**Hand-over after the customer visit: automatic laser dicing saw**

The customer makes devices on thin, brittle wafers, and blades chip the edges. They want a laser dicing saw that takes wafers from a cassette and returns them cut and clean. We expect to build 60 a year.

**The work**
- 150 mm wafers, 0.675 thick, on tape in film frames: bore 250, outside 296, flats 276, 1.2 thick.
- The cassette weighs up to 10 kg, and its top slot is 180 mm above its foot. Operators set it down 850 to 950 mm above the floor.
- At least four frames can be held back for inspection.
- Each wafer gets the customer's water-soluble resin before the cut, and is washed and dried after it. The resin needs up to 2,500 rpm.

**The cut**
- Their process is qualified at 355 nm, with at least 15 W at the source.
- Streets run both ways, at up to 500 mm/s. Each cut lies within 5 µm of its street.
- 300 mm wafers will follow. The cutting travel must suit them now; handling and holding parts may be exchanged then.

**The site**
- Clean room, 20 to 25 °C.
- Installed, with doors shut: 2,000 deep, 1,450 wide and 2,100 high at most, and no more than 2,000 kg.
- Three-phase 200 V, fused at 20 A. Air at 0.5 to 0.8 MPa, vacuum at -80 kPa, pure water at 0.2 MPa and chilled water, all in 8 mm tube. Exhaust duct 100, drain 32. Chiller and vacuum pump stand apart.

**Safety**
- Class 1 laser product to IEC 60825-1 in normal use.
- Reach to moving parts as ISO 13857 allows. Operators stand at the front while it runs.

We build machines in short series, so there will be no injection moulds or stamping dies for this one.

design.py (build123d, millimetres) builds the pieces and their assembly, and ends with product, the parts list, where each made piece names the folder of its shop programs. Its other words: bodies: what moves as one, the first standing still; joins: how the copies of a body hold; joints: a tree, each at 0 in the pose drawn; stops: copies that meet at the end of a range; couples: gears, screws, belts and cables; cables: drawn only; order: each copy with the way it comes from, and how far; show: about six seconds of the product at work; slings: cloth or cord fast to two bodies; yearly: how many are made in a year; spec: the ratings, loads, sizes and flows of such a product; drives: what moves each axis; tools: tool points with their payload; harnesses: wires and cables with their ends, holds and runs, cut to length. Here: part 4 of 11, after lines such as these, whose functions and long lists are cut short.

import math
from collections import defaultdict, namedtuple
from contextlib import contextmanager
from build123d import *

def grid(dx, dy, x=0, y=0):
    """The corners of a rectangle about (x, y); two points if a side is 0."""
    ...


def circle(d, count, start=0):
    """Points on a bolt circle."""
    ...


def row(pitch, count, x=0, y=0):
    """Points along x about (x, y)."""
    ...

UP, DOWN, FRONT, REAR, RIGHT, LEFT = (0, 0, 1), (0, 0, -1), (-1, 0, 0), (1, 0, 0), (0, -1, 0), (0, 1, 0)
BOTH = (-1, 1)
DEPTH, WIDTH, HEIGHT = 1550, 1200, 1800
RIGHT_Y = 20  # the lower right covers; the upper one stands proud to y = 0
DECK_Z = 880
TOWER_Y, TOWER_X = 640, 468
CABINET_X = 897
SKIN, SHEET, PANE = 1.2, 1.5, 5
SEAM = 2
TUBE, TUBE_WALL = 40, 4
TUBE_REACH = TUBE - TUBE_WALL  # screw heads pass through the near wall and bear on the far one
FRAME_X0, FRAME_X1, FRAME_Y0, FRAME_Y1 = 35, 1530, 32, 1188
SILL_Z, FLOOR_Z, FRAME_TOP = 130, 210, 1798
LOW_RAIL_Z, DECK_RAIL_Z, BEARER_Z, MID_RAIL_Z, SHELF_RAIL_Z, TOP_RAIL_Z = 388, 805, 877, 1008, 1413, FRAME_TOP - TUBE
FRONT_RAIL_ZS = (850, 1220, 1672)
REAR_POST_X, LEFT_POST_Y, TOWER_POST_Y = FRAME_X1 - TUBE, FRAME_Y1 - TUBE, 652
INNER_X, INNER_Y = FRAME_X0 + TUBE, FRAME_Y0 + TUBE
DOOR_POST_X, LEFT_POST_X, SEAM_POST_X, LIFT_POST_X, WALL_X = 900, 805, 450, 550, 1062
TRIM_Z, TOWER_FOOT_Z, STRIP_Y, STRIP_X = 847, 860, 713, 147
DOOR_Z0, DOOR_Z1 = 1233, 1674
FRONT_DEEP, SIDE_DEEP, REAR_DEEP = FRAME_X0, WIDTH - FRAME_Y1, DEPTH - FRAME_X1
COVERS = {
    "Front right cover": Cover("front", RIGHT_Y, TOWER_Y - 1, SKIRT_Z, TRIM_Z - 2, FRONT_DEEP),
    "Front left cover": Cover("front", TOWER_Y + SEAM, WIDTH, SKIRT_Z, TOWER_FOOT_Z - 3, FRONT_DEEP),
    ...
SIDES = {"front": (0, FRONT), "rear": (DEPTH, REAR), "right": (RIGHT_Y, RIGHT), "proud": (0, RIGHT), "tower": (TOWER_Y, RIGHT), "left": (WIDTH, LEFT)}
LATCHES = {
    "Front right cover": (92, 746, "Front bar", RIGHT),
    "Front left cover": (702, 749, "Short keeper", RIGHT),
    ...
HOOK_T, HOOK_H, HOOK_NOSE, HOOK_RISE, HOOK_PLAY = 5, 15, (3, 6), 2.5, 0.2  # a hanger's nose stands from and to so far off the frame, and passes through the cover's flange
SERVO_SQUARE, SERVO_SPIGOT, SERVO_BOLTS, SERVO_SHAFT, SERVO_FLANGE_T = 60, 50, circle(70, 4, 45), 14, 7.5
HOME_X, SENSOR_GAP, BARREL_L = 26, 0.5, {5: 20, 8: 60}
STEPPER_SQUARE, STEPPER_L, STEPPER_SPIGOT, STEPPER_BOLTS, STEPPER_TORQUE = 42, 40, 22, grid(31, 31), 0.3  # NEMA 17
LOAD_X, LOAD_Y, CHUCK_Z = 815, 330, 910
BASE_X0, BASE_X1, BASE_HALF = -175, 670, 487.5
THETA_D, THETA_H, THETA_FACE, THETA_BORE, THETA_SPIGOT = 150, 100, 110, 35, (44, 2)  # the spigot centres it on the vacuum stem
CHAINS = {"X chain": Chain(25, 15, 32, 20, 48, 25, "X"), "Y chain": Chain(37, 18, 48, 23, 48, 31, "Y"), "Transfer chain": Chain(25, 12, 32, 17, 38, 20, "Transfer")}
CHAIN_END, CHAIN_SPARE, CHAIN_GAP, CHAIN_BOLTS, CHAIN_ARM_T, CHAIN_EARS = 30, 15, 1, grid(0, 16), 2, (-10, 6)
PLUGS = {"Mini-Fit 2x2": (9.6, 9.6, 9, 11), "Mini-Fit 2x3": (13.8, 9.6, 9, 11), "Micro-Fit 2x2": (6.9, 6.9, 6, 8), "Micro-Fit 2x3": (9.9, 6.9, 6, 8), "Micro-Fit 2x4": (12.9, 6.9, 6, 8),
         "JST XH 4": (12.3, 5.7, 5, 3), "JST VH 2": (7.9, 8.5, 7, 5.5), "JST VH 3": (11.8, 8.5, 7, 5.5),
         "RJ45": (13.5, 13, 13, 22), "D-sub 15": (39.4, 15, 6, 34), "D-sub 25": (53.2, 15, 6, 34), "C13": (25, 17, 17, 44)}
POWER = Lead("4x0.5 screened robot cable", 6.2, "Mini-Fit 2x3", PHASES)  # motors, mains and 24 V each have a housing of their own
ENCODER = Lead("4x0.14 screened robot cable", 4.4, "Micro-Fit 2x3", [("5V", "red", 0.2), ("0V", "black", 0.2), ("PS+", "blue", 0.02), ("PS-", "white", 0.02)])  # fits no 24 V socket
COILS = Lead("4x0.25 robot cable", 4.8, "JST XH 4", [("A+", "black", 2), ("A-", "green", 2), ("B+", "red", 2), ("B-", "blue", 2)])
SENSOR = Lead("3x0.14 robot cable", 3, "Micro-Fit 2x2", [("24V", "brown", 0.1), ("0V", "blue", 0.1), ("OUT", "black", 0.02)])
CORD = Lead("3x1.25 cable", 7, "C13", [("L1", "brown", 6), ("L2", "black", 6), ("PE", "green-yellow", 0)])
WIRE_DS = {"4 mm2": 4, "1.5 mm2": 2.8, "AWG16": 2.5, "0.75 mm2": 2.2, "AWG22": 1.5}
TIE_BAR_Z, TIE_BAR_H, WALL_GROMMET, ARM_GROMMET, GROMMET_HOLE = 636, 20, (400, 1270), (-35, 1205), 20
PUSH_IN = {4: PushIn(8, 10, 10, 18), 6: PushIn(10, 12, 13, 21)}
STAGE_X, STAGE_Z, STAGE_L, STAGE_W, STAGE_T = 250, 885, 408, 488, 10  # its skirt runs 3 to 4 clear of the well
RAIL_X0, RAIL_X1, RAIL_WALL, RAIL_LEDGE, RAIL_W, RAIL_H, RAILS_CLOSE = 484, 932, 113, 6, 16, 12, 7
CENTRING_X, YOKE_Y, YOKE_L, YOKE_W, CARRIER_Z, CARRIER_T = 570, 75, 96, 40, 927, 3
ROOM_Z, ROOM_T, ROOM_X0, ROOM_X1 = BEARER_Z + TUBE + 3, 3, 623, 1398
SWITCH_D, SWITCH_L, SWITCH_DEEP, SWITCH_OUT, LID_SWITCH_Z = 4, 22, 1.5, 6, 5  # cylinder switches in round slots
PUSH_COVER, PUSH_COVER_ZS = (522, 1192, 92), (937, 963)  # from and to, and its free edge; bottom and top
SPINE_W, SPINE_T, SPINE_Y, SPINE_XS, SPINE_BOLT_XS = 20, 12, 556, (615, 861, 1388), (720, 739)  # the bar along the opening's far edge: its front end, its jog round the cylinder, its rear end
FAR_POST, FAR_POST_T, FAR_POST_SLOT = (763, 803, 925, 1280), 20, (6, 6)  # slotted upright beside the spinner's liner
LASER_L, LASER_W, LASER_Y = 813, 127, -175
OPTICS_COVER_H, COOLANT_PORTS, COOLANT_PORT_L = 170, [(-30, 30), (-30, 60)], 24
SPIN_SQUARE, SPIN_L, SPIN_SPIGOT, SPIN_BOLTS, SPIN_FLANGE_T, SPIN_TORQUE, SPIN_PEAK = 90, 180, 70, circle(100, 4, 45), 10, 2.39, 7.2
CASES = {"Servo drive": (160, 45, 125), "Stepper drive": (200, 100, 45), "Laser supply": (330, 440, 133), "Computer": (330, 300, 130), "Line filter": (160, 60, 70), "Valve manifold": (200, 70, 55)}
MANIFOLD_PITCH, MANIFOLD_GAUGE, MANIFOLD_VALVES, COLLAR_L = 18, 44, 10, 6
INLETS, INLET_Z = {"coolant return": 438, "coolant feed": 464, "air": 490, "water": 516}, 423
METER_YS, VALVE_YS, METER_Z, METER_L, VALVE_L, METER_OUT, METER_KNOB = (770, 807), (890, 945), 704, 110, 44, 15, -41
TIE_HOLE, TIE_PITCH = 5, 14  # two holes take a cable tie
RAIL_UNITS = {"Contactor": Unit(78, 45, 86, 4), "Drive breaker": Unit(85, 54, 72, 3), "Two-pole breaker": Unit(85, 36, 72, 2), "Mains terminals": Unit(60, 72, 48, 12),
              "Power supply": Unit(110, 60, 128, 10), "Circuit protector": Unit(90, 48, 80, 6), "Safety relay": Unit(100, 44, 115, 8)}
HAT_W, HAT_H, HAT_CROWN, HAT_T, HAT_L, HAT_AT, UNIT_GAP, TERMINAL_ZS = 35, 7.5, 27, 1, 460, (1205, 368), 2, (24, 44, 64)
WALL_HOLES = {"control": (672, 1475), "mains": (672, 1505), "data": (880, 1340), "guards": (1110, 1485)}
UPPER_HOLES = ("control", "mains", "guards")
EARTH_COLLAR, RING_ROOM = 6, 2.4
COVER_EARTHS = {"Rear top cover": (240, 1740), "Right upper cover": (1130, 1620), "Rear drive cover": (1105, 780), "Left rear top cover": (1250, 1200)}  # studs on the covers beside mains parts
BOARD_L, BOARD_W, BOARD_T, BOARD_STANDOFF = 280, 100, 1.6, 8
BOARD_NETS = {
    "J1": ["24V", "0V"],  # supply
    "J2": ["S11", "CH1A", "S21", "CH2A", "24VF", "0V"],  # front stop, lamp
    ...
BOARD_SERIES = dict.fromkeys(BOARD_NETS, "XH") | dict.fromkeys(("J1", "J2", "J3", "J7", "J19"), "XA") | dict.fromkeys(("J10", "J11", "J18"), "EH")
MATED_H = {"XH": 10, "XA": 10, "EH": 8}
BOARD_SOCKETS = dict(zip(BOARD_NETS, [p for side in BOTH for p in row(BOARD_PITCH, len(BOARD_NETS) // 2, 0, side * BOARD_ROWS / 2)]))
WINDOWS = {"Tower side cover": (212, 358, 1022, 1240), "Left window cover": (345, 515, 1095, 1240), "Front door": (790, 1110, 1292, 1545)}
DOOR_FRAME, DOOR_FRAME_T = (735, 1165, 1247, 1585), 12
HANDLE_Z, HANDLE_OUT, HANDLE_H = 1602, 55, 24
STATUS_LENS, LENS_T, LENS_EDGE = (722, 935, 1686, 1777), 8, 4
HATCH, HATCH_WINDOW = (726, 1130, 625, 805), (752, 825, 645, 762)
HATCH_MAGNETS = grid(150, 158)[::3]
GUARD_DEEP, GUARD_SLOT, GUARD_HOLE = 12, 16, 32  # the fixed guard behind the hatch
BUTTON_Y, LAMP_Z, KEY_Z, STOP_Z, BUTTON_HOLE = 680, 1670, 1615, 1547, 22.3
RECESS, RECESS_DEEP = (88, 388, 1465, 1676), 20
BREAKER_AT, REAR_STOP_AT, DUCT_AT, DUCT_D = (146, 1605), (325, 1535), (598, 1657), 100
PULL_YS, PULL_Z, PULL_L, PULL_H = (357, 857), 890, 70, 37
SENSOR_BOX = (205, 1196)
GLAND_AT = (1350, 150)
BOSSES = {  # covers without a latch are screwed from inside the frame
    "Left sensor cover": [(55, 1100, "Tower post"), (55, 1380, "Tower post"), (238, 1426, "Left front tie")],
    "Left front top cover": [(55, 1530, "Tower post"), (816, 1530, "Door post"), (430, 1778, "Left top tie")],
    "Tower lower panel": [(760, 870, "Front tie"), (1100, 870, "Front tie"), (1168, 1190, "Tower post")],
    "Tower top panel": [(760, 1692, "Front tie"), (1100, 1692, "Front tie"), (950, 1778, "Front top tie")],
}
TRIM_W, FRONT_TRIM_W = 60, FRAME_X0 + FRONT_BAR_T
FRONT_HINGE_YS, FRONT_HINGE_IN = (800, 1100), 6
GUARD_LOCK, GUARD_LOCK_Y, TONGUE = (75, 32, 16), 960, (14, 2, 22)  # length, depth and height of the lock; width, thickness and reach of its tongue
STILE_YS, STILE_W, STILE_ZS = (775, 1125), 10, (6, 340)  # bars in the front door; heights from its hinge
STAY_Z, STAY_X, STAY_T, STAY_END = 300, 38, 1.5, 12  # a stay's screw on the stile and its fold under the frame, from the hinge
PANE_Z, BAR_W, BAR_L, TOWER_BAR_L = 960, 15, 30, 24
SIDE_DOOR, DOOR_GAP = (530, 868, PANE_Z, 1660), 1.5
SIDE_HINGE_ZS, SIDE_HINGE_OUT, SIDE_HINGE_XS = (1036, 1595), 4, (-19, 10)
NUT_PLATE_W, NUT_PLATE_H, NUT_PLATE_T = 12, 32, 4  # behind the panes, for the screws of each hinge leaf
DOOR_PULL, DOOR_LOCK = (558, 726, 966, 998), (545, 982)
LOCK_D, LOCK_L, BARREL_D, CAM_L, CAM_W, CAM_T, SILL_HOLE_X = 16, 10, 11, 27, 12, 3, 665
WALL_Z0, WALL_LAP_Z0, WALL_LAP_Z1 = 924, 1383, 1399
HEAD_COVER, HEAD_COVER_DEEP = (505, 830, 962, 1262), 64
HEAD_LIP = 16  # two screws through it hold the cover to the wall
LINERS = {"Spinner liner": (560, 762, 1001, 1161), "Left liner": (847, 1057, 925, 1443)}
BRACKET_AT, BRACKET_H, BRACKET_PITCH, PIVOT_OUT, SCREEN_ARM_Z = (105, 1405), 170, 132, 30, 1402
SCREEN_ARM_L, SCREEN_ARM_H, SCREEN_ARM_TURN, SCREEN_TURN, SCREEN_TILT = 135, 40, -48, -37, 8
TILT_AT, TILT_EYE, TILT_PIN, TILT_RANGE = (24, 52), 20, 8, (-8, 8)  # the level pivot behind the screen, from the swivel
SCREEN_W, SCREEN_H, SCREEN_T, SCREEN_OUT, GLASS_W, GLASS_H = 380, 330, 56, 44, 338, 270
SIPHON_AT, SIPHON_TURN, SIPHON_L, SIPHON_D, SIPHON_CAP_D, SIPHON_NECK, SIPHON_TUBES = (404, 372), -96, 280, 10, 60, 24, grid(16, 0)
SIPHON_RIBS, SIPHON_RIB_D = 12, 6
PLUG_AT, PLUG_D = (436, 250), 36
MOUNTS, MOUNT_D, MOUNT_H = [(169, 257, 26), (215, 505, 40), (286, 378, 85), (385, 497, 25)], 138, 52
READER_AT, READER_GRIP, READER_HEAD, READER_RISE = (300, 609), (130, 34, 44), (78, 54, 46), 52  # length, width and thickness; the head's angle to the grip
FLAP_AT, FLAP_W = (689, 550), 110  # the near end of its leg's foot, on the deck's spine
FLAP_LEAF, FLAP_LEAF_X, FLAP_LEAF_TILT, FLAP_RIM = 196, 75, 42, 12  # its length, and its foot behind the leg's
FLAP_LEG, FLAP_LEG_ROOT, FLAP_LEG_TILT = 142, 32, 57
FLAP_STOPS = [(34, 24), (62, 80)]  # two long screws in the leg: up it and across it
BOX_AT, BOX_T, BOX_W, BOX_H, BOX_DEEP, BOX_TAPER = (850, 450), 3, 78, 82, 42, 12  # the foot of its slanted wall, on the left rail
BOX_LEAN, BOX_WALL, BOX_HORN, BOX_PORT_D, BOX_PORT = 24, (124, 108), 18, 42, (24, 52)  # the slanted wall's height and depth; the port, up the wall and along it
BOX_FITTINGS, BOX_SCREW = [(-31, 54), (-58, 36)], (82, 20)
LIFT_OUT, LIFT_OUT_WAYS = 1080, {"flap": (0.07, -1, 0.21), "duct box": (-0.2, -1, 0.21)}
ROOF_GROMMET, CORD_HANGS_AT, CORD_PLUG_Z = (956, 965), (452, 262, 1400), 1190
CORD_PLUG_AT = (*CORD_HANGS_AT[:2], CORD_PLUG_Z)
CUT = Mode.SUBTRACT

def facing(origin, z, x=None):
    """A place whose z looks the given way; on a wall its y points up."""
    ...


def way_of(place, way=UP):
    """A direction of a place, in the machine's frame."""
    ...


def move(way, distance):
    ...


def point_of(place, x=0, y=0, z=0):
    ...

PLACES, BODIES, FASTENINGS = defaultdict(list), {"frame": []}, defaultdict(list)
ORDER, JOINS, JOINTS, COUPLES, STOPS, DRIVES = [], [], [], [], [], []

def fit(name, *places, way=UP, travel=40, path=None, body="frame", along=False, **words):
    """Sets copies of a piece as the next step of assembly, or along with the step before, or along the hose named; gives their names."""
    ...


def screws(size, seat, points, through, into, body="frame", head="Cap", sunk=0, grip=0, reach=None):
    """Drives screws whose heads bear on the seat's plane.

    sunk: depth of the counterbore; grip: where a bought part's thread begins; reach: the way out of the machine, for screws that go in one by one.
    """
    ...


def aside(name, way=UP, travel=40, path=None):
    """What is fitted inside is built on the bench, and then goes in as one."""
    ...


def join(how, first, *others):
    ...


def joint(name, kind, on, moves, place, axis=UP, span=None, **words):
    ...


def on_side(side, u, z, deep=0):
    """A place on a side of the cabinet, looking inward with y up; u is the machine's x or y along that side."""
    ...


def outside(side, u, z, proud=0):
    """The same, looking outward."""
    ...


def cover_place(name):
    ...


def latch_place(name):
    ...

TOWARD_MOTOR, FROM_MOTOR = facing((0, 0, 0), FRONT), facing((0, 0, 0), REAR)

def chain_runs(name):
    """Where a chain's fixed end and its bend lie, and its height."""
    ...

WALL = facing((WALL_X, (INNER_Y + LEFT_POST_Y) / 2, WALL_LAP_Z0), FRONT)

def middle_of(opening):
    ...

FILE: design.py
def lay_walls():
    fit("Upper wall", WALL, travel=450)
    screws("M4x6", WALL * Pos(0, SHELF_RAIL_Z + TUBE / 2 - WALL_LAP_Z0, SHEET), row(450, 3), "Upper wall", "Rear tie", head="Button")
    with aside("lower wall", path=[move(FRONT, 3), move(RIGHT, 1300)]):
        fit("Lower wall", WALL * Pos(0, 0, SHEET))
        join("snap", "Lower wall-1", *fit("Wall grommet", *[facing((WALL_X - SHEET, *p), FRONT) for p in (WALL_GROMMET, WALL_HOLES["data"])], way=FRONT))
    join("snap", "Upper wall-1", *fit("Wall grommet", *[facing((WALL_X, *WALL_HOLES[name]), FRONT) for name in UPPER_HOLES], way=FRONT))
    screws("M3x6", WALL * Pos(0, 8, 2 * SHEET), row(390, 3, -100), "Lower wall", "Upper wall", head="Button")
    fit("Side partition", facing((TOWER_X + PANE + BAR_W + 1, TOWER_POST_Y, SHELF_RAIL_Z), RIGHT), path=[move(RIGHT, 20), move(FRONT, 1200)])
    screws("M4x6", facing((0, TOWER_POST_Y - SKIN, 0), RIGHT), [(x, z + TUBE / 2) for x in (520, 860) for z in (SHELF_RAIL_Z, TOP_RAIL_Z)], "Side partition", ["Tower tie", "Tower top tie"], head="Button")
    for name, tie, points in (("Spinner liner", "Left front tie", grid(180, 0)), ("Left liner", "Left rear tie", [(0, 0), (0, SHELF_RAIL_Z - MID_RAIL_Z)])):
        x, z = middle_of(LINERS[name])
        fit(name, facing((x, LEFT_POST_Y, z), RIGHT), way=RIGHT)
        screws("M4x6", facing((x, LEFT_POST_Y - SKIN, MID_RAIL_Z + TUBE / 2), RIGHT), points, name, tie, head="Button")
    x, z = middle_of(FAR_POST)
    fit("Liner post", facing((x, LEFT_POST_Y, z), RIGHT), way=RIGHT)
    screws("M5x20", facing((x, LEFT_POST_Y - FAR_POST_T + FAR_POST_SLOT[1], MID_RAIL_Z + TUBE / 2), RIGHT), grid(0, 16), "Liner post", "Left front tie", sunk=FAR_POST_SLOT[1])


def lay_head_cover():
    fit("Head cover", facing((WALL_X - 2 * SHEET - HEAD_COVER_DEEP, *middle_of(HEAD_COVER)), REAR), path=[move(FRONT, 200), move(UP, 40), move(RIGHT, 900)])
    screws("M3x6", facing((WALL_X - 2 * SHEET - SKIN, middle_of(HEAD_COVER)[0], HEAD_COVER[3] + HEAD_LIP - 6), FRONT), grid(260, 0), "Head cover", "Lower wall", head="Button")


def lay_front_sill():
    feet = [(TOWER_X + 35, y) for y in (FRAME_Y0 + TUBE / 2, TOWER_POST_Y - TUBE / 2)]
    with aside("front sill", travel=100):
        sill = fit("Front sill", Pos(TOWER_X, RIGHT_Y, ROOM_Z - ROOM_T))
        join("weld", sill, *fit("Sill post", *[Pos(x, y, DECK_RAIL_Z + TUBE) for x, y in feet], way=DOWN))
    screws("M5x12", facing((0, 0, DECK_RAIL_Z + TUBE_REACH), DOWN), [(x, -y) for x, y in feet], ["Right deck tie", "Left deck tie"], "Sill post", sunk=TUBE_REACH, reach=[])


def lay_side_door():
    x0, x1, z0, z1 = SIDE_DOOR
    axis, keyhole = Pos(x1, RIGHT_Y - SIDE_HINGE_OUT), outside("right", *DOOR_LOCK)
    with aside("side door", RIGHT):
        door = fit("Side door", outside("right", *middle_of(SIDE_DOOR)), body="side door")
        join("glue", door, fit("Door pull", outside("right", *middle_of(DOOR_PULL)), way=RIGHT, body="side door"))
        lock = [fit("Door lock", keyhole, way=RIGHT, body="side door"), fit("Lock barrel", keyhole, body="door lock", along=True)]
        fit("Door lock nut", keyhole * Pos(0, 0, -PANE - 3), way=LEFT, body="side door")
        join("glue", door, fit("Switch actuator", facing((PLACES["Sill switch"][1].position.X, RIGHT_Y + PANE, PANE_Z + 9), LEFT), way=LEFT, body="side door"))
        for z in SIDE_HINGE_ZS:
            fit("Side hinge leaf", axis * Pos(0, 0, z), way=RIGHT, body="side door")
            fit("Side hinge", axis * Pos(0, 0, z), along=True)
            fit("Nut plate", outside("right", x1 + SIDE_HINGE_XS[0], z, -PANE - NUT_PLATE_T), way=LEFT, body="side door")
            screws("M4x12", outside("right", x1 + SIDE_HINGE_XS[0], z, 3), grid(0, 18), ["Side hinge leaf", "Side door"], "Nut plate", "side door", "Button")
    for z in SIDE_HINGE_ZS:
        screws("M4x12", outside("right", x1 + SIDE_HINGE_XS[1], z, 3), grid(0, 18), ["Side hinge", "Side pane"], "Nut plate", head="Button")
    under_sill = [move(DOWN, 107), move(RIGHT, 100)]
    fit("Lock cam", keyhole * Pos(0, 0, -LOCK_L - 0.5), path=[move(LEFT, 6), *under_sill], body="door lock")
    screws("M3x6", keyhole * Rot(180, 0, 0) * Pos(0, 0, LOCK_L + 0.5 + CAM_T), [(0, 0)], "Lock cam", "Lock barrel", "door lock", "Button", reach=under_sill)
    joint("side door", "hinge", "frame", "side door", axis * Pos(0, 0, SIDE_HINGE_ZS[0]), span=(0, 145), holds_by="hand", after={"door lock": 90})
    joint("door lock", "hinge", "side door", "door lock", keyhole, span=(0, 90), holds_by=lock)
    STOPS.append({"joint": "side door", "at": 0, "between": [door, "Switch cover-1"]})


def lay_enclosure():
    with aside("side sill", path=[move(UP, 40), move(RIGHT, 200)]):
        sill = fit("Side sill", Pos(TOWER_X + SHEET, RIGHT_Y, PANE_Z))
        join("weld", sill, fit("Switch cover", Pos(653, RIGHT_Y + PANE + 17, PANE_Z + 35) * Rot(180, 0, 0)))
        switch = Pos(610, RIGHT_Y + 22, PANE_Z)
        fit("Sill switch", switch, way=RIGHT)
        screws("M3x6", switch * Rot(180, 0, 0) * Pos(0, 0, SHEET), grid(22, 0), "Side sill", "Sill switch", grip=SHEET, head="Button")
    fit("Push pull cover", Pos(PUSH_COVER[0], INNER_Y + SHEET, PUSH_COVER_ZS[1]), path=[move(UP, 20), move(FRONT, 1200)])
    screws("M4x8", facing((730, INNER_Y + SHEET + SKIN, PANE_Z - 16), LEFT), grid(260, 0), ["Push pull cover", "Side sill"], "Sill bar", head="Button", reach=[move(LEFT, 35), move(UP, 80), move(RIGHT, 250)])
    with aside("panes", path=[move(FRONT, 5.5), move(RIGHT, 8), move(FRONT, 60), move(UP, 1000)]):
        front = fit("Front pane", Pos(TOWER_X, RIGHT_Y, PANE_Z))
        corner = fit("Corner bar", Pos(TOWER_X + PANE, RIGHT_Y + PANE, PANE_Z), way=REAR)
        side = fit("Side pane", Pos(TOWER_X + PANE, RIGHT_Y, PANE_Z), way=RIGHT)
        join("glue", front, corner, fit("Tower bar", Pos(TOWER_X + PANE, TOWER_POST_Y - TOWER_BAR_L, PANE_Z), way=REAR))
        join("glue", side, corner, fit("Post bar", Pos(DOOR_POST_X - BAR_W, RIGHT_Y + PANE, PANE_Z), way=LEFT))
        join("glue", fit("Roof pane", Pos(TOWER_X, RIGHT_Y, HEIGHT - PANE)), front, side, corner)
        join("glue", side, *fit("Nut plate", *[outside("right", SIDE_DOOR[1] + SIDE_HINGE_XS[1], z, -PANE - NUT_PLATE_T) for z in SIDE_HINGE_ZS], way=LEFT))
    screws("M4x30", facing((DOOR_POST_X - BAR_W, FRAME_Y0 + 15, 1380), FRONT), grid(0, 520), "Post bar", "Door post", reach=[move(FRONT, 100), move(RIGHT, 100)])
    screws("M4x30", facing((TOWER_X + PANE + BAR_W / 2, TOWER_POST_Y - TOWER_BAR_L, TUBE / 2), RIGHT), [(0, SHELF_RAIL_Z), (0, TOP_RAIL_Z)], "Tower bar", ["Tower tie", "Tower top tie"], reach=[move(RIGHT, 200), move(REAR, 100), move(DOWN, 200), move(RIGHT, 450)])
    lay_side_door()


def lay_button(name, at, guard=False, sheet=SKIN):
    """A 22 mm panel unit with its nut."""
    out = way_of(at)
    if guard:
        fit("Stop guard", at, way=out)
    fit(name, at * Pos(0, 0, 2 * guard), way=out)
    fit("Button nut", at * Pos(0, 0, -sheet - 6), way=way_of(at, DOWN), travel=30)


def lay_window(cover, name, body="frame"):
    at = on_side(COVERS[cover].side, *middle_of(WINDOWS[cover]), SKIN)
    join("glue", f"{cover}-1", fit(name, at, way=way_of(at), body=body))


def lay_bosses(cover, places, kind="Long boss"):
    for at in places:
        join("weld", f"{cover}-1", fit(kind, at, way=way_of(at)))


def trim_place(x0, x1, y0, y1):
    return facing(((x0 + x1) / 2, (y0 + y1) / 2, DECK_Z), DOWN)


def dress_cover(name):
    """What is fixed to a cover before it is hung."""
    c, cover = COVERS[name], f"{name}-1"
    lay_bosses(name, [on_side(c.side, u, z, SKIN) for u, z, _ in BOSSES.get(name, [])], "Long boss" if c.depth == FRONT_DEEP else "Short boss")
    if name in COVER_EARTHS:
        at = on_side(c.side, *COVER_EARTHS[name], SKIN)
        join("weld", cover, fit("Earth stud", at, way=way_of(at)))
        fit("Earth nut", at * Pos(0, 0, EARTH_COLLAR + RING_ROOM / 2), way=way_of(at), travel=15)
    if name == "Tower side cover":
        lay_window(name, "Tower window")
    if name == "Left window cover":
        lay_window(name, "Left window")
    if name == "Left sensor cover":
        fit("Sensor box", outside("left", *SENSOR_BOX), way=LEFT)
        screws("M4x6", on_side("left", *SENSOR_BOX, SKIN), grid(80, 0), name, "Sensor box", head="Button", grip=SKIN)
    if name == "Tower top panel":
        join("glue", cover, fit("Status lens", outside("front", *middle_of(STATUS_LENS)), way=FRONT))
    if name == "Front right cover":
        feet = [(20, y) for y in (RIGHT_Y + 80, TOWER_Y - 80)]
        with aside("front trim"):
            fit("Front trim", trim_place(0, FRONT_TRIM_W, RIGHT_Y, TOWER_Y - 1))
            lay_bosses("Front trim", [facing((x, y, DECK_Z - SKIN), DOWN) for x, y in feet])
        screws("M5x12", facing((0, 0, c.z1 - SKIN), DOWN), [(x, -y) for x, y in feet], name, "Long boss")
    if name == "Front left cover":
        at = on_side("front", *middle_of(HATCH))
        ring = fit("Hatch ring", at * Pos(0, 0, SKIN), way=REAR)
        join("weld", cover, ring)
        join("weld", ring, fit("Hatch guard", outside("front", *middle_of(HATCH), -2 * SKIN - GUARD_DEEP), way=REAR))
        magnets = fit("Magnet", *[at * Pos(*p, SKIN) for p in HATCH_MAGNETS], way=FRONT)
        with aside("hatch", FRONT):
            hatch = fit("Hatch", at)
            join("glue", hatch, fit("Hatch window", on_side("front", *middle_of(HATCH_WINDOW), SKIN), way=REAR))
        for magnet in magnets:
            join("glue", ring, magnet)
            join("magnet", magnet, hatch)
    if name == "Rear drive cover":
        join("glue", cover, *fit("Cover pull", *[outside("rear", y, PULL_Z) for y in PULL_YS], way=REAR))
    if name == "Rear top cover":
        floor = -RECESS_DEEP
        join("weld", cover, fit("Switch recess", outside("rear", *middle_of(RECESS), floor - SKIN), way=FRONT))
        lay_button("Stop button", outside("rear", *REAR_STOP_AT, floor), guard=True)
        handle = outside("rear", *BREAKER_AT, floor)
        pair = [fit("Breaker plate", handle, way=REAR), fit("Breaker handle", handle, body="breaker handle", along=True)]
        screws("M4x6", on_side("rear", *BREAKER_AT, SKIN - floor), grid(80, 80)[::3], "Switch recess", "Breaker plate", head="Button", grip=SKIN)
        joint("breaker handle", "hinge", "frame", "breaker handle", handle, span=(-90, 0), holds_by=pair)


def hang_cover(name):
    c = COVERS[name]
    out = SIDES[c.side][1]
    with aside(name.lower(), path=[move(UP, HOOK_RISE + HOOK_PLAY)] * (name in LATCHES) + [move(out, 60)]):
        fit(name, cover_place(name))
        dress_cover(name)
    if name in LATCHES:
        at, keeper = latch_place(name), LATCHES[name][2]
        gaps = [(place.position - at.position).length for place in PLACES[keeper]]
        latch = fit("Cover latch", at, way=out, travel=50)
        for other in (f"{name}-1", f"{keeper}-{gaps.index(min(gaps)) + 1}"):
            join("snap", other, latch)
    for u, z, tube in BOSSES.get(name, []):
        screws("M5x12", on_side(c.side, u, z, c.depth + TUBE_WALL), [(0, 0)], tube, "Long boss" if c.depth == FRONT_DEEP else "Short boss",
               sunk=TUBE_REACH, reach=[move(REAR, 60), move(UP, 800)] * (c.side == "left"))


def lay_trims():
    for name, y0, tube in (("Right trim", RIGHT_Y, "Right deck tie"), ("Left trim", TOWER_Y - 1 - TRIM_W, "Left deck tie")):
        feet = [(x, PLACES[tube][0].position.Y - 4) for x in (120, 380)]
        with aside(name.lower()):
            fit(name, trim_place(FRONT_TRIM_W + SEAM, TOWER_X - 1, y0, y0 + TRIM_W))
            lay_bosses(name, [facing((x, y, DECK_Z - SKIN), DOWN) for x, y in feet])
        screws("M5x12", facing((0, 0, DECK_RAIL_Z + TUBE_REACH), DOWN), [(x, -y) for x, y in feet], tube, "Long boss", sunk=TUBE_REACH, reach=[])


def lay_covers():
    for name in [*BOSSES, *LATCHES]:
        hang_cover(name)
    for name, x0, xs, ys, ties in (("Front roof", FRAME_X0, (120, 780), (TOWER_POST_Y, LEFT_POST_Y), ["Tower top tie"]), ("Rear roof", CABINET_X, (1000, 1440), (FRAME_Y0, LEFT_POST_Y), ["Right tie"])):
        with aside(name.lower()):
            fit(name, Pos(x0, ys[0], FRAME_TOP))
            if name == "Rear roof":
                fit("Supply gland", Pos(*GLAND_AT, FRAME_TOP + SHEET))
                fit("Gland nut", Pos(*GLAND_AT, FRAME_TOP), way=DOWN)
                join("snap", "Rear roof-1", fit("Wall grommet", Pos(*ROOF_GROMMET, FRAME_TOP)))
        screws("M4x6", Pos(0, TUBE / 2, FRAME_TOP + SHEET), [(x, y) for x in xs for y in ys], name, ties + ["Left top tie"], head="Button")


def lay_tower_corner():
    zs = (1000, 1740)
    with aside("tower corner", path=[move(FRONT, 14), move(UP, 22), move(RIGHT, SIDE_DEEP), move(FRONT, 200)]):
        fit("Tower corner", Pos(0, TOWER_Y, TOWER_FOOT_Z))
        lay_bosses("Tower corner", [on_side("front", TOWER_POST_Y + TUBE / 2, z, SKIN) for z in zs])
        for name, z in (("Power lamp", LAMP_Z), ("Key switch", KEY_Z), ("Stop button", STOP_Z)):
            lay_button(name, outside("front", BUTTON_Y, z), guard=name == "Stop button")
    screws("M5x12", on_side("front", TOWER_POST_Y + TUBE / 2, 0, FRAME_X0 + TUBE_WALL), [(0, z) for z in zs], "Tower post", "Long boss", sunk=TUBE_REACH, reach=[move(LEFT, 50), move(FRONT, 200)])


def stay_seats():
    """From the front door's hinge: the rear face of a stile, and the underside of the frame's tie."""
    return SKIN + STILE_W - FRONT_HINGE_IN, FRONT_RAIL_ZS[2] - DOOR_Z0 - FRONT_HINGE_IN


def lay_front_door():
    body, middle = "front door", middle_of(DOOR_FRAME)[0]
    axes, stiles = ([Pos(FRONT_HINGE_IN, y, DOOR_Z0 + FRONT_HINGE_IN) for y in ys] for ys in (FRONT_HINGE_YS, STILE_YS))
    switch = facing((FRAME_X0 + TUBE / 2, GUARD_LOCK_Y, FRONT_RAIL_ZS[2]), DOWN, LEFT)
    fit("Door switch", switch, way=FRONT, travel=80)
    screws("M4x30", switch * Pos(0, 0, GUARD_LOCK[2]), grid(GUARD_LOCK[0] - 20, 0), "Door switch", "Front tie")
    with aside(body, FRONT, 80):
        door = fit("Front door", cover_place("Front door"), body=body)
        for axis, stile in zip(axes, stiles):
            bar, leaf = fit("Door stile", stile, way=REAR, body=body), fit("Front hinge leaf", axis, way=REAR, body=body)
            fit("Front hinge", axis, along=True)
            join("weld", door, leaf, bar)
            join("weld", leaf, bar)
        fit("Window frame", outside("front", *middle_of(DOOR_FRAME)), way=FRONT, body=body)
        screws("M4x8", on_side("front", *middle_of(DOOR_FRAME), SKIN), grid(390, 290), "Front door", "Window frame", body, "Button")
        lay_window("Front door", "Door window", body)
        join("weld", door, fit("Lock tongue", Pos(FRONT_DEEP - 12, GUARD_LOCK_Y, DOOR_Z1 - SKIN), way=DOWN, body=body))
        fit("Door handle", outside("front", middle, HANDLE_Z), way=FRONT, body=body)
        screws("M5x12", on_side("front", middle, HANDLE_Z, SKIN), grid(405, 0), "Front door", "Door handle", body)
    for axis in axes:
        screws("M4x8", axis * Pos(FRAME_X0 + TUBE_WALL - FRONT_HINGE_IN, 0, 9) * FROM_MOTOR, grid(34, 0), "Front tie", "Front hinge", sunk=TUBE_REACH, grip=TUBE_WALL, reach=[])
    face, top = stay_seats()
    for stile in stiles:
        fit("Door stay", stile, path=[move(DOWN, 5), move(REAR, 90), move(UP, 600)])
        screws("M4x8", stile * Pos(face + STAY_T, 0, STAY_Z) * FROM_MOTOR, [(0, 0)], "Door stay", "Door stile", body, "Button", reach=[move(LEFT, math.copysign(40, middle - stile.position.Y)), move(REAR, 90), move(UP, 400)])
        screws("M4x6", stile * facing((STAY_X + STAY_END, 0, top - STAY_T), DOWN), [(0, 0)], "Door stay", "Front tie", head="Button", reach=[move(REAR, 60), move(UP, 400)])
    joint(body, "hinge", "frame", body, axes[0], RIGHT, (0, 90), holds_by=["Front hinge-1", "Front hinge leaf-1"])
    STOPS.extend([{"joint": body, "at": 0, "between": [door, "Tower post-2"]}, {"joint": body, "at": 90, "between": [door, "Front hinge-1"]}])  # open, the stays carry it


def lay_screen():
    plate = outside("tower", *BRACKET_AT)
    pivot = Pos(BRACKET_AT[0], TOWER_Y - PIVOT_OUT, SCREEN_ARM_Z) * Rot(0, 0, SCREEN_ARM_TURN)
    elbow = pivot * Pos(SCREEN_ARM_L, 0) * Rot(0, 0, SCREEN_TURN - SCREEN_ARM_TURN)
    back = elbow * screen_back()
    with aside("screen", RIGHT):
        bracket = fit("Screen bracket", plate)
        arm, swivel = fit("Screen arm", pivot, body="screen arm", along=True), fit("Screen swivel", elbow, body="screen swivel", along=True)
        tilter = fit("Screen tilter", elbow, body="screen", along=True)
        screen = fit("Screen", back, way=way_of(back), body="screen")
        fit("Screen glass", back, body="screen", along=True)
        screws("M4x12", back * Pos(0, 0, -3) * Rot(0, 180, 0), grid(75, 75), "Screen tilter", "Screen", "screen", grip=3)  # VESA 75
    screws("M6x20", plate * Pos(0, 0, 12), grid(0, BRACKET_PITCH), ["Screen bracket", "Tower corner"], "Bracket backing", sunk=4)
    joint("screen arm", "hinge", "frame", "screen arm", pivot, span=(-90, 0), holds_by=[bracket, arm])
    joint("screen swivel", "hinge", "screen arm", "screen swivel", elbow, span=(-75, 0), holds_by=[arm, swivel])
    joint("screen tilt", "hinge", "screen swivel", "screen", elbow * Pos(TILT_AT[0], 0, TILT_AT[1]), LEFT, TILT_RANGE, holds_by=[swivel, tilter], after={"screen swivel": -45})
    STOPS.extend({"joint": "screen tilt", "at": end, "between": [swivel, screen]} for end in TILT_RANGE)


def screen_back():
    return Pos(SCREEN_OUT, 0, 15) * Rot(0, -SCREEN_TILT, 0) * FROM_MOTOR


def siphon_ribs():
    return circle(SIPHON_CAP_D - SIPHON_RIB_D, SIPHON_RIBS, 180 / SIPHON_RIBS)


def siphon_height():
    """Its axis over the two ribs that it lies on."""
    return max(z for _, z in siphon_ribs()) + SIPHON_RIB_D / 2


def tube_slant():
    return Rot(0, math.degrees(math.asin(siphon_height() / math.hypot(SIPHON_L, SIPHON_D / 2)) - math.atan2(SIPHON_D / 2, SIPHON_L)), 0)


def on_slant(angle, along, off=0):
    """A point so far up a line that leans toward -x from the floor, and so far above it."""
    return tuple(Vector(-along, off).rotate(Axis.Z, -angle))[:2]


def box_wall():
    """The outer face of the duct box's slanted wall: x runs up it, y along it."""
    return Rot(0, 0, 90 - BOX_LEAN) * Pos(BOX_T + 1, -2 * BOX_T, 2 * BOX_T) * Rot(90, 0, 0)


def lay_stowed_guards():
    foot = Pos(*FLAP_AT, ROOM_Z + SPINE_T)
    front = facing((*BOX_AT, CARRIER_Z + CARRIER_T + RAIL_H), LEFT)
    ways = {name: move(Vector(way).normalized(), 1) for name, way in LIFT_OUT_WAYS.items()}
    with aside("flap", ways["flap"], LIFT_OUT):
        cheek = fit("Flap cheek", foot * facing((0, FLAP_W + SHEET, 0), RIGHT), body="flap")
        join("weld", cheek, fit("Flap", foot * Pos(FLAP_LEAF_X, FLAP_W / 2) * Rot(0, FLAP_LEAF_TILT, 0) * Pos(-FLAP_LEAF / 2, 0), body="flap"))
        screws("M4x30", foot * Rot(0, FLAP_LEG_TILT + 180, 0), FLAP_STOPS, [], "Flap cheek", "flap")
    with aside("duct box", ways["duct box"], LIFT_OUT):
        fit("Duct box", front, body="duct box")
        for name, p in zip(("Fitting 6", "Elbow 4"), BOX_FITTINGS):
            fit(name, front * Pos(*p) * Rot(0, 180, 0), way=RIGHT, travel=10, body="duct box")
        screws("M4x8", front * box_wall(), [BOX_SCREW], [], "Duct box", "duct box")
    for (name, way), at in zip(ways.items(), (foot, front)):
        joint(name, "slide", "frame", name, Pos(at.position), way, (0, LIFT_OUT), loose=True, after={"door lock": 90, "side door": 145})


def lay_loose_parts():
    for x, y, turn in MOUNTS:
        at = Pos(x, y, STAGE_Z) * Rot(0, 0, turn)
        join("rests", "Cassette stage-1", fit("Isolating mount", at, travel=100, body="elevator"))
        fit("Mount wheel", at, body="elevator", along=True)
    siphon = Pos(*SIPHON_AT, STAGE_Z + siphon_height()) * Rot(0, 0, SIPHON_TURN)
    plug = Pos(*PLUG_AT, STAGE_Z + PLUG_D / 2) * Rot(0, 0, 90)
    join("rests", "Cassette stage-1", fit("Supply plug", plug, path=[move(UP, 5), move(RIGHT, 20), move(UP, 100)], body="elevator"), fit("Resin siphon", siphon, travel=100, body="elevator"))
    fit("Dip tubes", siphon * tube_slant(), body="elevator", along=True)
    join("rests", "Left trim-1", fit("Code reader", Pos(*READER_AT, DECK_Z), path=[move(UP, 100), move(RIGHT, 300)]))
    fit("Cord plug", facing(CORD_PLUG_AT, DOWN, LEFT), way=FRONT, body="cord plug")
    joint("cord plug", "ball", "frame", "cord plug", Pos(CORD_PLUG_AT), slack=True)


# ---- Layout: cables ------------------------------------------------------------------------------------------------

def cable(d, finish, fixed, body, carried):
    """A loose cable through points on the frame, and then on a body."""
    points = [*fixed, *carried]
    ways = [(Vector(b) - Vector(a)).normalized() for a, b in zip(points[:1] + points[:-1], points[1:] + points[-1:])]
    return {"d": d, "finish": finish, "through": [["frame" if point in fixed else body, list(point), move(way, 1)] for point, way in zip(points, ways)]}


# ---- Layout: hoses and wiring ---------------------------------------------------------------------------

Port = namedtuple("Port", "on at along row by pitch ref after", defaults=[None] * 5)  # by: where it is not the line's own plug; ref: a socket of the board
Tie = namedtuple("Tie", "on at along by after", defaults=["tie", None])  # by: a tie through two holes, one round the piece, an adhesive mount (tape), the piece's own grip, or a breakout
HARNESSES, TIES, MOUTHS = [], [], []
# The sockets of each unit, looking out of it.
SOCKETS = {
    "Servo case": [facing((0, SERVO_SQUARE / 2 + 10, z), LEFT) for z in (-55, -88)],
    "Spin motor case": [facing((-15, SPIN_SQUARE / 2 + 10, z), LEFT) for z in (-55, -88)],
    "Brake servo case": [facing((0, SERVO_SQUARE / 2 + 10, z), LEFT) for z in (-55, -124)],
    "Theta motor case": [facing((THETA_D / 2 + 10, y, 18), REAR) for y in (10, -10)],
    "Stepper case": [facing((0, STEPPER_SQUARE / 2 + 6, 5 - STEPPER_L), LEFT)],
    "Servo drive": [facing((end * CASES["Servo drive"][0] / 2, y, z), (end, 0, 0))  # motor, encoder, two 24 V sensors; mains in, out; bus in, out; scale, torque off; logic supply in, out
                    for end, y, z in ((-1, 0, 75), (-1, 0, 100), (-1, 13, 100), (-1, -13, 100), (1, -11, 84), (1, 11, 84), (1, 11, 48), (1, -11, 48),
                                      (-1, -11, 88), (-1, 11, 88), (-1, -11, 116), (-1, 11, 116))],
    "Stepper drive": [Pos(*p, CASES["Stepper drive"][2]) for p in row(40, 4) + row(40, 4, 0, 16) + row(-176, 2) + row(-176, 2, 0, 28) + row(40, 2, 0, 34) + [(88, -28)]],  # motors, homes; supplies in, out; bus in, out; two more inputs; logic supply out
    "Laser supply": [facing((x, -CASES["Laser supply"][1] / 2, z), RIGHT) for x, z in ((-120, 70), (30, 20), (0, 45), (145, 70), (120, 80))],  # bus, mains, interlock, attenuator, head
    "Laser head": [facing((0, -LASER_L / 2, 50), RIGHT)],
    "Computer": [facing((CASES["Computer"][0] / 2, y, 50), REAR) for y in (-130, -105, -70, -10, 15)]  # board, laser, mains, drives, camera
    + [facing((-80, CASES["Computer"][1] / 2, 30), LEFT)] + [facing((-CASES["Computer"][0] / 2, y, 50), FRONT) for y in (-120, 76, 116)]  # fan; screen, leak, manifold
    + [facing((CASES["Computer"][0] / 2, y, 50), REAR) for y in (65, 38)] + [facing((-CASES["Computer"][0] / 2, -40, 50), FRONT)],  # host, the microscope's lamp; status lamp
    "Valve manifold": [facing((x, -CASES["Valve manifold"][1] / 2, 24), RIGHT) for x in (68, 25, 0, -20)],  # commands; the coils' supply; outputs to the liquid valves
    "Microscope": [Pos(0, 0, 95), facing((0, -38, 30), RIGHT)],  # camera, coaxial lamp
}
SOCKETS["Screw stepper case"] = SOCKETS["Twin stepper case"] = SOCKETS["Swing motor case"] = SOCKETS["Stepper case"]


def port(copy, x, y, z, out):
    """The mouth of a fitting, from its piece's own sizes."""
    name, _, number = copy.rpartition("-")
    place = PLACES[name][int(number) - 1]
    return Port(copy, tuple(point_of(place, x, y, z)), tuple(way_of(place, out)))


def socket(copy, side=1):
    """The mouth of a push-in fitting."""
    p = PUSH_IN[int(copy.split()[1][0])]
    return port(copy, 0, 0, p.reach, UP) if copy.startswith("Fitting") else port(copy, side * p.reach, 0, p.axis, (side, 0, 0))


def plug(copy, k=0):
    """The mouth of a motor's or drive's socket."""
    name, _, number = copy.rpartition("-")
    place = PLACES[name][int(number) - 1] * SOCKETS[name][k]
    return Port(copy, tuple(point_of(place)), tuple(way_of(place)), tuple(way_of(place, REAR)))


def tail(copy, x, y, z, out):
    """Where a unit's own cable leaves it."""
    return port(copy, x, y, z, out)._replace(by="lead")


def sensor_tail(copy, side=None):
    """A barrel sensor's cable: from its end, or toward one side of the machine."""
    end = tail(copy, 0, 0, BARREL_L[8 if copy.startswith("Axis") else 5], UP)
    return end._replace(at=tuple(Vector(ahead(end, -2.5)) + Vector(side) * 2), along=tuple(side)) if side else end


def switch_tail(number):
    return tail(f"Cylinder switch-{number}", SWITCH_L / 2, 0, SWITCH_OUT - 2, REAR)


def clamps(copy, at, out, along_row, pitch):
    """A row of screw terminals."""
    return port(copy, *at, out)._replace(row=port(copy, *at, along_row).along, by="ferrule", pitch=pitch)


def terminals(copy, side, first=1, count=None, level=0):
    """Some poles of a unit on the rail, toward the front (-1) or the rear (1) duct."""
    u = RAIL_UNITS[copy.rpartition("-")[0]]
    pitch = u.width / u.poles
    return clamps(copy, (side * u.length / 2, pitch * (first - 1 + (count or u.poles) / 2) - u.width / 2, TERMINAL_ZS[level]), (side, 0, 0), LEFT, pitch)


def ring(stud, way, layer=0):
    """A ring terminal on an earth stud."""
    seat = port(f"Earth stud-{stud}", 0, 0, EARTH_COLLAR + layer * RING_ROOM / 2, UP)
    return seat._replace(along=way, row=seat.along, by="ring M6")


def on_board(ref):
    return port("Interlock board-1", *BOARD_SOCKETS[ref], BOARD_T + MATED_H[BOARD_SERIES[ref]], UP)._replace(by="board", ref=ref)


def ahead(end, distance):
    return tuple(Vector(end.at) + Vector(end.along) * distance)


def outlet(valve, side):
    """An outlet of the manifold, counted from below; side 1 is the front row."""
    return port("Valve manifold-1", row(MANIFOLD_PITCH, MANIFOLD_VALVES)[valve][0], side * MANIFOLD_GAUGE / 2, CASES["Valve manifold"][2], UP)


def in_line(copy, end):
    """The lower (-1) or upper (1) port of a flow meter or liquid valve."""
    return port(copy, 0, end * ((METER_L if "meter" in copy else VALVE_L) / 2 + COLLAR_L), METER_OUT, (0, end, 0))

def chain_way(name, d, arm=None):
    """From a chain's fixed end to its moving one."""
    c, at, (fixed, bend, height) = CHAINS[name], PLACES[name][0], chain_runs(name)
    floor, back, inward = (c.high - c.clear_h + d) / 2, CHAIN_END + 10, tuple(way_of(at, REAR))
    length = 2 * (bend + back) - fixed + math.pi * c.radius
    return Tie(f"{name}-1", tuple(point_of(at, fixed - back, 0, floor)), inward), round(length), point_of(at, bend + c.radius, 0, height / 2), Tie(arm or f"{name} arm-1", tuple(point_of(at, -back, 0, height - floor)), inward)


def rounded_way(corners, d):
    """Points along a way whose corners are rounded as a hose rounds them, and its length."""
    corners = [Vector(p) for p in corners]
    line, last = corners[:1], len(corners) - 3
    for k, (a, b, c) in enumerate(zip(corners, corners[1:], corners[2:])):
        cut = min((a - b).length / (1 + (k > 0)), (c - b).length / (1 + (k < last)), 8 * d)
        line += [b + (a - b).normalized() * cut * (1 - t) ** 2 + (c - b).normalized() * cut * t ** 2 for t in (0, 0.25, 0.5, 0.75, 1)]
    line += corners[-1:]
    return [[round(v, 1) for v in p] for p in line[3::5]], round(sum((b - a).length for a, b in zip(line, line[1:])))


def bundle_of(lines):
    return 1.2 * math.hypot(*[words["d"] for *_, words in lines]) if lines[1:] else lines[0][-1]["d"]


def harness(name, d, runs, lines, after="Exhaust hose-1"):
    """Lines (from, to, plug, words) along runs of ports, ties and the corners between them; a number is the length in a drag chain; "dressed" runs are bent by hand, if they are thinner than a mains cord."""
    stops = list(dict.fromkeys(s for run in runs for s in run if isinstance(s, (Port, Tie))))
    key = {s: f"{type(s).__name__.lower()}{k}" for k, s in enumerate(stops, 1)}
    plugs, laid = {s: s.by or by for *ends, by, _ in lines for s in ends}, []
    steps = {s: {"after": s.after} if s.after else {} for s in stops}
    TIES.extend(s for s in stops if isinstance(s, Tie) and s.by == "tie")

    def free_end(s):
        return ahead(s, PLUGS[plugs[s]][3] if plugs.get(s) in PLUGS else {"ferrule": 5, "ring M6": 12}.get(plugs.get(s), 0))

    def end_words(s):
        if s.ref:
            return {"board": s.on, "ref": s.ref, "keyed": "labels", "fitted_in_place": True}
        words = {"on": s.on, "drawn": plugs[s] == "mould" and s.on, "by": plugs[s], "at": s.at, "out": s.along, "row": s.row, "pitch": s.pitch, "keyed": plugs[s] in PLUGS and "labels"}
        return {word: value for word, value in words.items() if value}

    for run in runs:
        marks = [k for k, s in enumerate(run) if isinstance(s, (Port, Tie))]
        for i, j in zip(marks, marks[1:]):
            a, between, b = run[i], run[i + 1:j], run[j]
            corners = [c for k, c in enumerate(between) if c not in ("dressed", *between[:k])]
            if corners and isinstance(corners[0], int):
                laid.append({"via": [key[a], *corners, key[b]], "chain": True})
            elif "dressed" in between and d < CORD.d:
                laid.append({"via": [key[a], rounded_way([free_end(a), *corners, free_end(b)], d / 2)[1] + 1, *corners, key[b]], "dressed": True})
            else:
                points, length = rounded_way([free_end(a), *corners, free_end(b)], d / 2 if "dressed" in between else d)
                words = {"in": a.on} if a.by == b.by == "breakout" else {"cover": "ties"} if lines[1:] and isinstance(a, Tie) and isinstance(b, Tie) else {}
                laid.append({"via": [key[a], length + 1 + 3 * any(plugs.get(s) in PLUGS for s in (a, b)), *points, key[b]], **words})
    HARNESSES.append({
        "name": name, "after": after, "runs": laid, "ends": {key[s]: {**end_words(s), **steps[s]} for s in plugs},
        "holds": {key[s]: {**{"tape": {"by": "tape", "on": s.on}, "grip": {"by": s.on}, "breakout": {}}.get(s.by, {"tie": s.on}), "at": s.at, "along": s.along, **steps[s]} for s in stops if isinstance(s, Tie)},
        "wires": [[net, f"{key[a]}.{i}", f"{key[b]}.{j}", *rest] for a, b, _, words in lines for net, i, j, *rest in words.get("wires", [])],
        "cables": [{"from": key[a], "to": key[b], **words} for a, b, _, words in lines if "kind" in words]})


def hose_line(a, b, d, kind="PU hose"):
    return a, b, "fitting", {"kind": f"{kind} {d}", "d": d}


def hose(name, d, *runs, pairs=None, kind="PU hose", **words):
    harness(name, d, runs, [hose_line(a, b, d, kind) for a, b in pairs or [(runs[0][0], runs[0][-1])]], **words)


def cable_line(circuit, lead, a, b, first=1):
    """A cable, pin to pin; on the board it takes the nets of its socket from the pin named."""
    nets = BOARD_NETS[a.ref][first - 1:] if a.ref else [net if net in ("PE", "0V") else f"{circuit} {net}" for net, *_ in lead.cores]
    cores = [[net, str(first + k), str(1 + k), colour, amps] for k, (net, (_, colour, amps)) in enumerate(zip(nets, lead.cores))]
    return a, b, lead.plug, {"kind": lead.kind, "d": lead.d, **({"cores": cores} if cores else {})}


def wire_line(nets, size, amps, a, b, first=1, last=1):
    """Single wires from the pins first and last onward: mains black, earth green-yellow, 0 V white, the other 24 V circuits blue."""
    colours = ["green-yellow" if net == "PE" else "black" if net[-2] == "L" else "white" if net == "0V" else "blue" for net in nets]
    wires = [[net, first + k, last + k, f"{size} {colour}", amps * (net != "PE")] for k, (net, colour) in enumerate(zip(nets, colours))]
    return a, b, "Mini-Fit 2x2", {"d": WIRE_DS[size] * math.sqrt(len(nets)), "wires": wires}


def phases(circuit, count=3):
    return [f"{circuit} L{k + 1}" for k in range(count)]


def lone_cable(name, lead, *run, circuit=None, **words):
    harness(name, lead.d, [run], [cable_line(circuit or name, lead, run[0], run[-1])], **words)


def servo_lines(axis, number, motor, *sensors, power=POWER):
    """Power, encoder, and the sensors that the drive reads."""
    inputs = [(axis, power, plug(motor)), (axis, ENCODER, plug(motor, 1)), *[(s.on, SENSOR, s) for s in sensors]]
    return [cable_line(circuit, lead, plug(f"Servo drive-{number}", k), end) for k, (circuit, lead, end) in enumerate(inputs)]


def stepper_lines(axis, channel, motor, *sensors):
    unit, k = f"Stepper drive-{channel // 4 + 1}", channel % 4
    return [cable_line(axis, COILS, plug(unit, k), plug(motor)), *[cable_line(s.on, SENSOR, plug(unit, k + 4), s) for s in sensors]]


def to_tie_bar(lines, y):
    """The tie under the drives that gathers some lines, their runs to it, and half their bundle."""
    half = round(bundle_of(lines) / 2, 1)
    tie = Tie("Tie bar-1", (LOAD_X + BASE_X1 - half, y, TIE_BAR_Z), DOWN)
    return tie, [[a, ahead(a, 40 if a.along[2] else 30), ahead(tie, -30 if a.along[2] else -15), tie] for a in dict.fromkeys(line[0] for line in lines)], half


def tie_holes(name, piece, wall, flat=0):
    """Drills two holes through a wall at each cable tie; they keep so far from the piece's edges."""
    box, holes = piece.part.bounding_box(), []
    for tie in (t for t in TIES if t.on.rpartition("-")[0] == name):
        home = PLACES[name][int(tie.on.rpartition("-")[2]) - 1].inverse()
        at = Vector(point_of(home, *tie.at))
        foot = piece.part.closest_points(at)[0]
        square = Vector(*map(round, (at - foot).normalized()))
        foot = at - square * (at - foot).dot(square) if flat else foot
        across = (at - foot).cross(Vector(way_of(home, tie.along))).normalized()
        off, room = (foot - box.center()).dot(across), (abs(box.size.dot(across)) - TIE_PITCH - TIE_HOLE) / 2 - flat
        pair = [Plane(foot + across * (max(-room, min(room, off)) - off + side * TIE_PITCH / 2), z_dir=foot - at) for side in BOTH]
        if flat and abs(off) > room + 7:  # round the tube's corner
            out = across * math.copysign(1, off)
            edge = foot + out * (abs(box.size.dot(across)) / 2 - abs(off))
            pair = [Plane(edge - out * 12, z_dir=foot - at), Plane(edge + (foot - at).normalized() * 8, z_dir=-out)]
        holes += [p for p in pair if all((p.origin - hole.origin).length > 1.6 * TIE_HOLE for hole in holes)]
    add([Solid.make_cylinder(TIE_HOLE / 2, wall + 0.5, hole.offset(-0.5)) for hole in holes], mode=CUT)


def along_left(z, d, *xs):
    """Ties on the inner face of the low tubes on the left, from the rear forward."""
    return [Tie("Left rear tie-1" if x > LEFT_POST_X else "Left front tie-1", (x, LEFT_POST_Y - d / 2, z), FRONT) for x in xs]


def lay_supply_hoses():
    union = {name: port(f"Bulkhead union-{k}", 0, 0, -14, DOWN) for k, name in enumerate(INLETS, 2)}
    regulator = {side: port("Air regulator-1", side * (20 + COLLAR_L), 0, 27, (side, 0, 0)) for side in BOTH}
    inlet = {side: port("Valve manifold-1", CASES["Valve manifold"][0] / 2 + COLLAR_L, side * MANIFOLD_GAUGE / 2, 27, REAR) for side in BOTH}
    face, panel_y = LEFT_POST_Y - 4, inlet[1].at[1]

    def from_rear(name, rail_z, z, x):
        y = INLETS[name]
        return [union[name], (1380 + x, y, INLET_Z), (1450, 600, rail_z), (1507, 680, rail_z), *[Tie("Rear rail-1", (1507, at, rail_z), LEFT) for at in (760, 1000)],
                (1506, 1134, rail_z), (1420, face, z), *along_left(z, 8, 1300 + x, 930 + x, 550 + x, 220 + x), (230, face, z), (170, 1130, z), (x, 1130, z), (x, face, z + 70), Tie("Tower post-2", (x, face, z + 110), UP)]

    hose("Air supply", 8, [*from_rear("air", 360, 393, 50), Tie("Tower post-2", (50, face, 720), UP), (50, face, 750), (50, panel_y, regulator[-1].at[2]), regulator[-1]])
    hose("Regulated air", 8, [regulator[1], (225, panel_y, regulator[1].at[2]), (225, panel_y, 760), (inlet[-1].at[0], panel_y, 700), inlet[-1]])
    hose("Water supply", 8, [*from_rear("water", 374, 403, 66), (66, face, 570), (50, 1000, 570), (60, METER_YS[0], 570), in_line("Flow meter-1", -1)], kind="PFA hose")
    under = [Tie("Left top tie-1", (x, LEFT_POST_Y + TUBE / 2, TOP_RAIL_Z - 4), FRONT) for x in (1300, 1000, 620, 260)]
    vacuum = port("Bulkhead union-1", 0, 0, -14, DOWN)
    hose("Vacuum supply", 8, [vacuum, (1400, *vacuum.at[1:]), (1400, 620, 1775), (1486, 720, 1775), *[Tie("Cross top tie-2", (REAR_POST_X - 4, y, 1775), LEFT) for y in (780, 1000)], (1486, 1060, 1775),
                              (1460, 1130, 1745), (1400, 1168, 1750), *under[:2], (950, 1168, 1752), (880, 1140, 1750), (770, 1140, 1750), (700, 1168, 1752), *under[2:], (200, 1168, 1752), (84, face, 1750),
                              Tie("Left front tie-3", (84, face, SHELF_RAIL_Z + TUBE / 2), DOWN), (84, face, 1200), (60, face, 1120), Tie("Tower post-2", (60, face, 1050), DOWN), (60, face, 980), (84, face, 910), (84, face, 780), (inlet[1].at[0], panel_y, 700), inlet[1]])
    for name, (x, z), y, rise in zip(("coolant return", "coolant feed"), COOLANT_PORTS, (62, 48), (0, 30)):
        laser, post = port("Laser head-1", x, -LASER_L / 2 - COOLANT_PORT_L, z, RIGHT), REAR_POST_X - 4
        hose(name.capitalize(), 8, [union[name], (1455, INLETS[name], INLET_Z), (1455, 410, 500 + rise), (1500, 350, 530 + rise), (1500, 140, 620 + rise), (1474, 92, 680 + rise), (post, y, 730 + rise),
                                    *[Tie("Rear post-1", (post, y, at + rise), UP) for at in (800, 1080)], (post, y, laser.at[2]), (laser.at[0], y, laser.at[2]), laser])
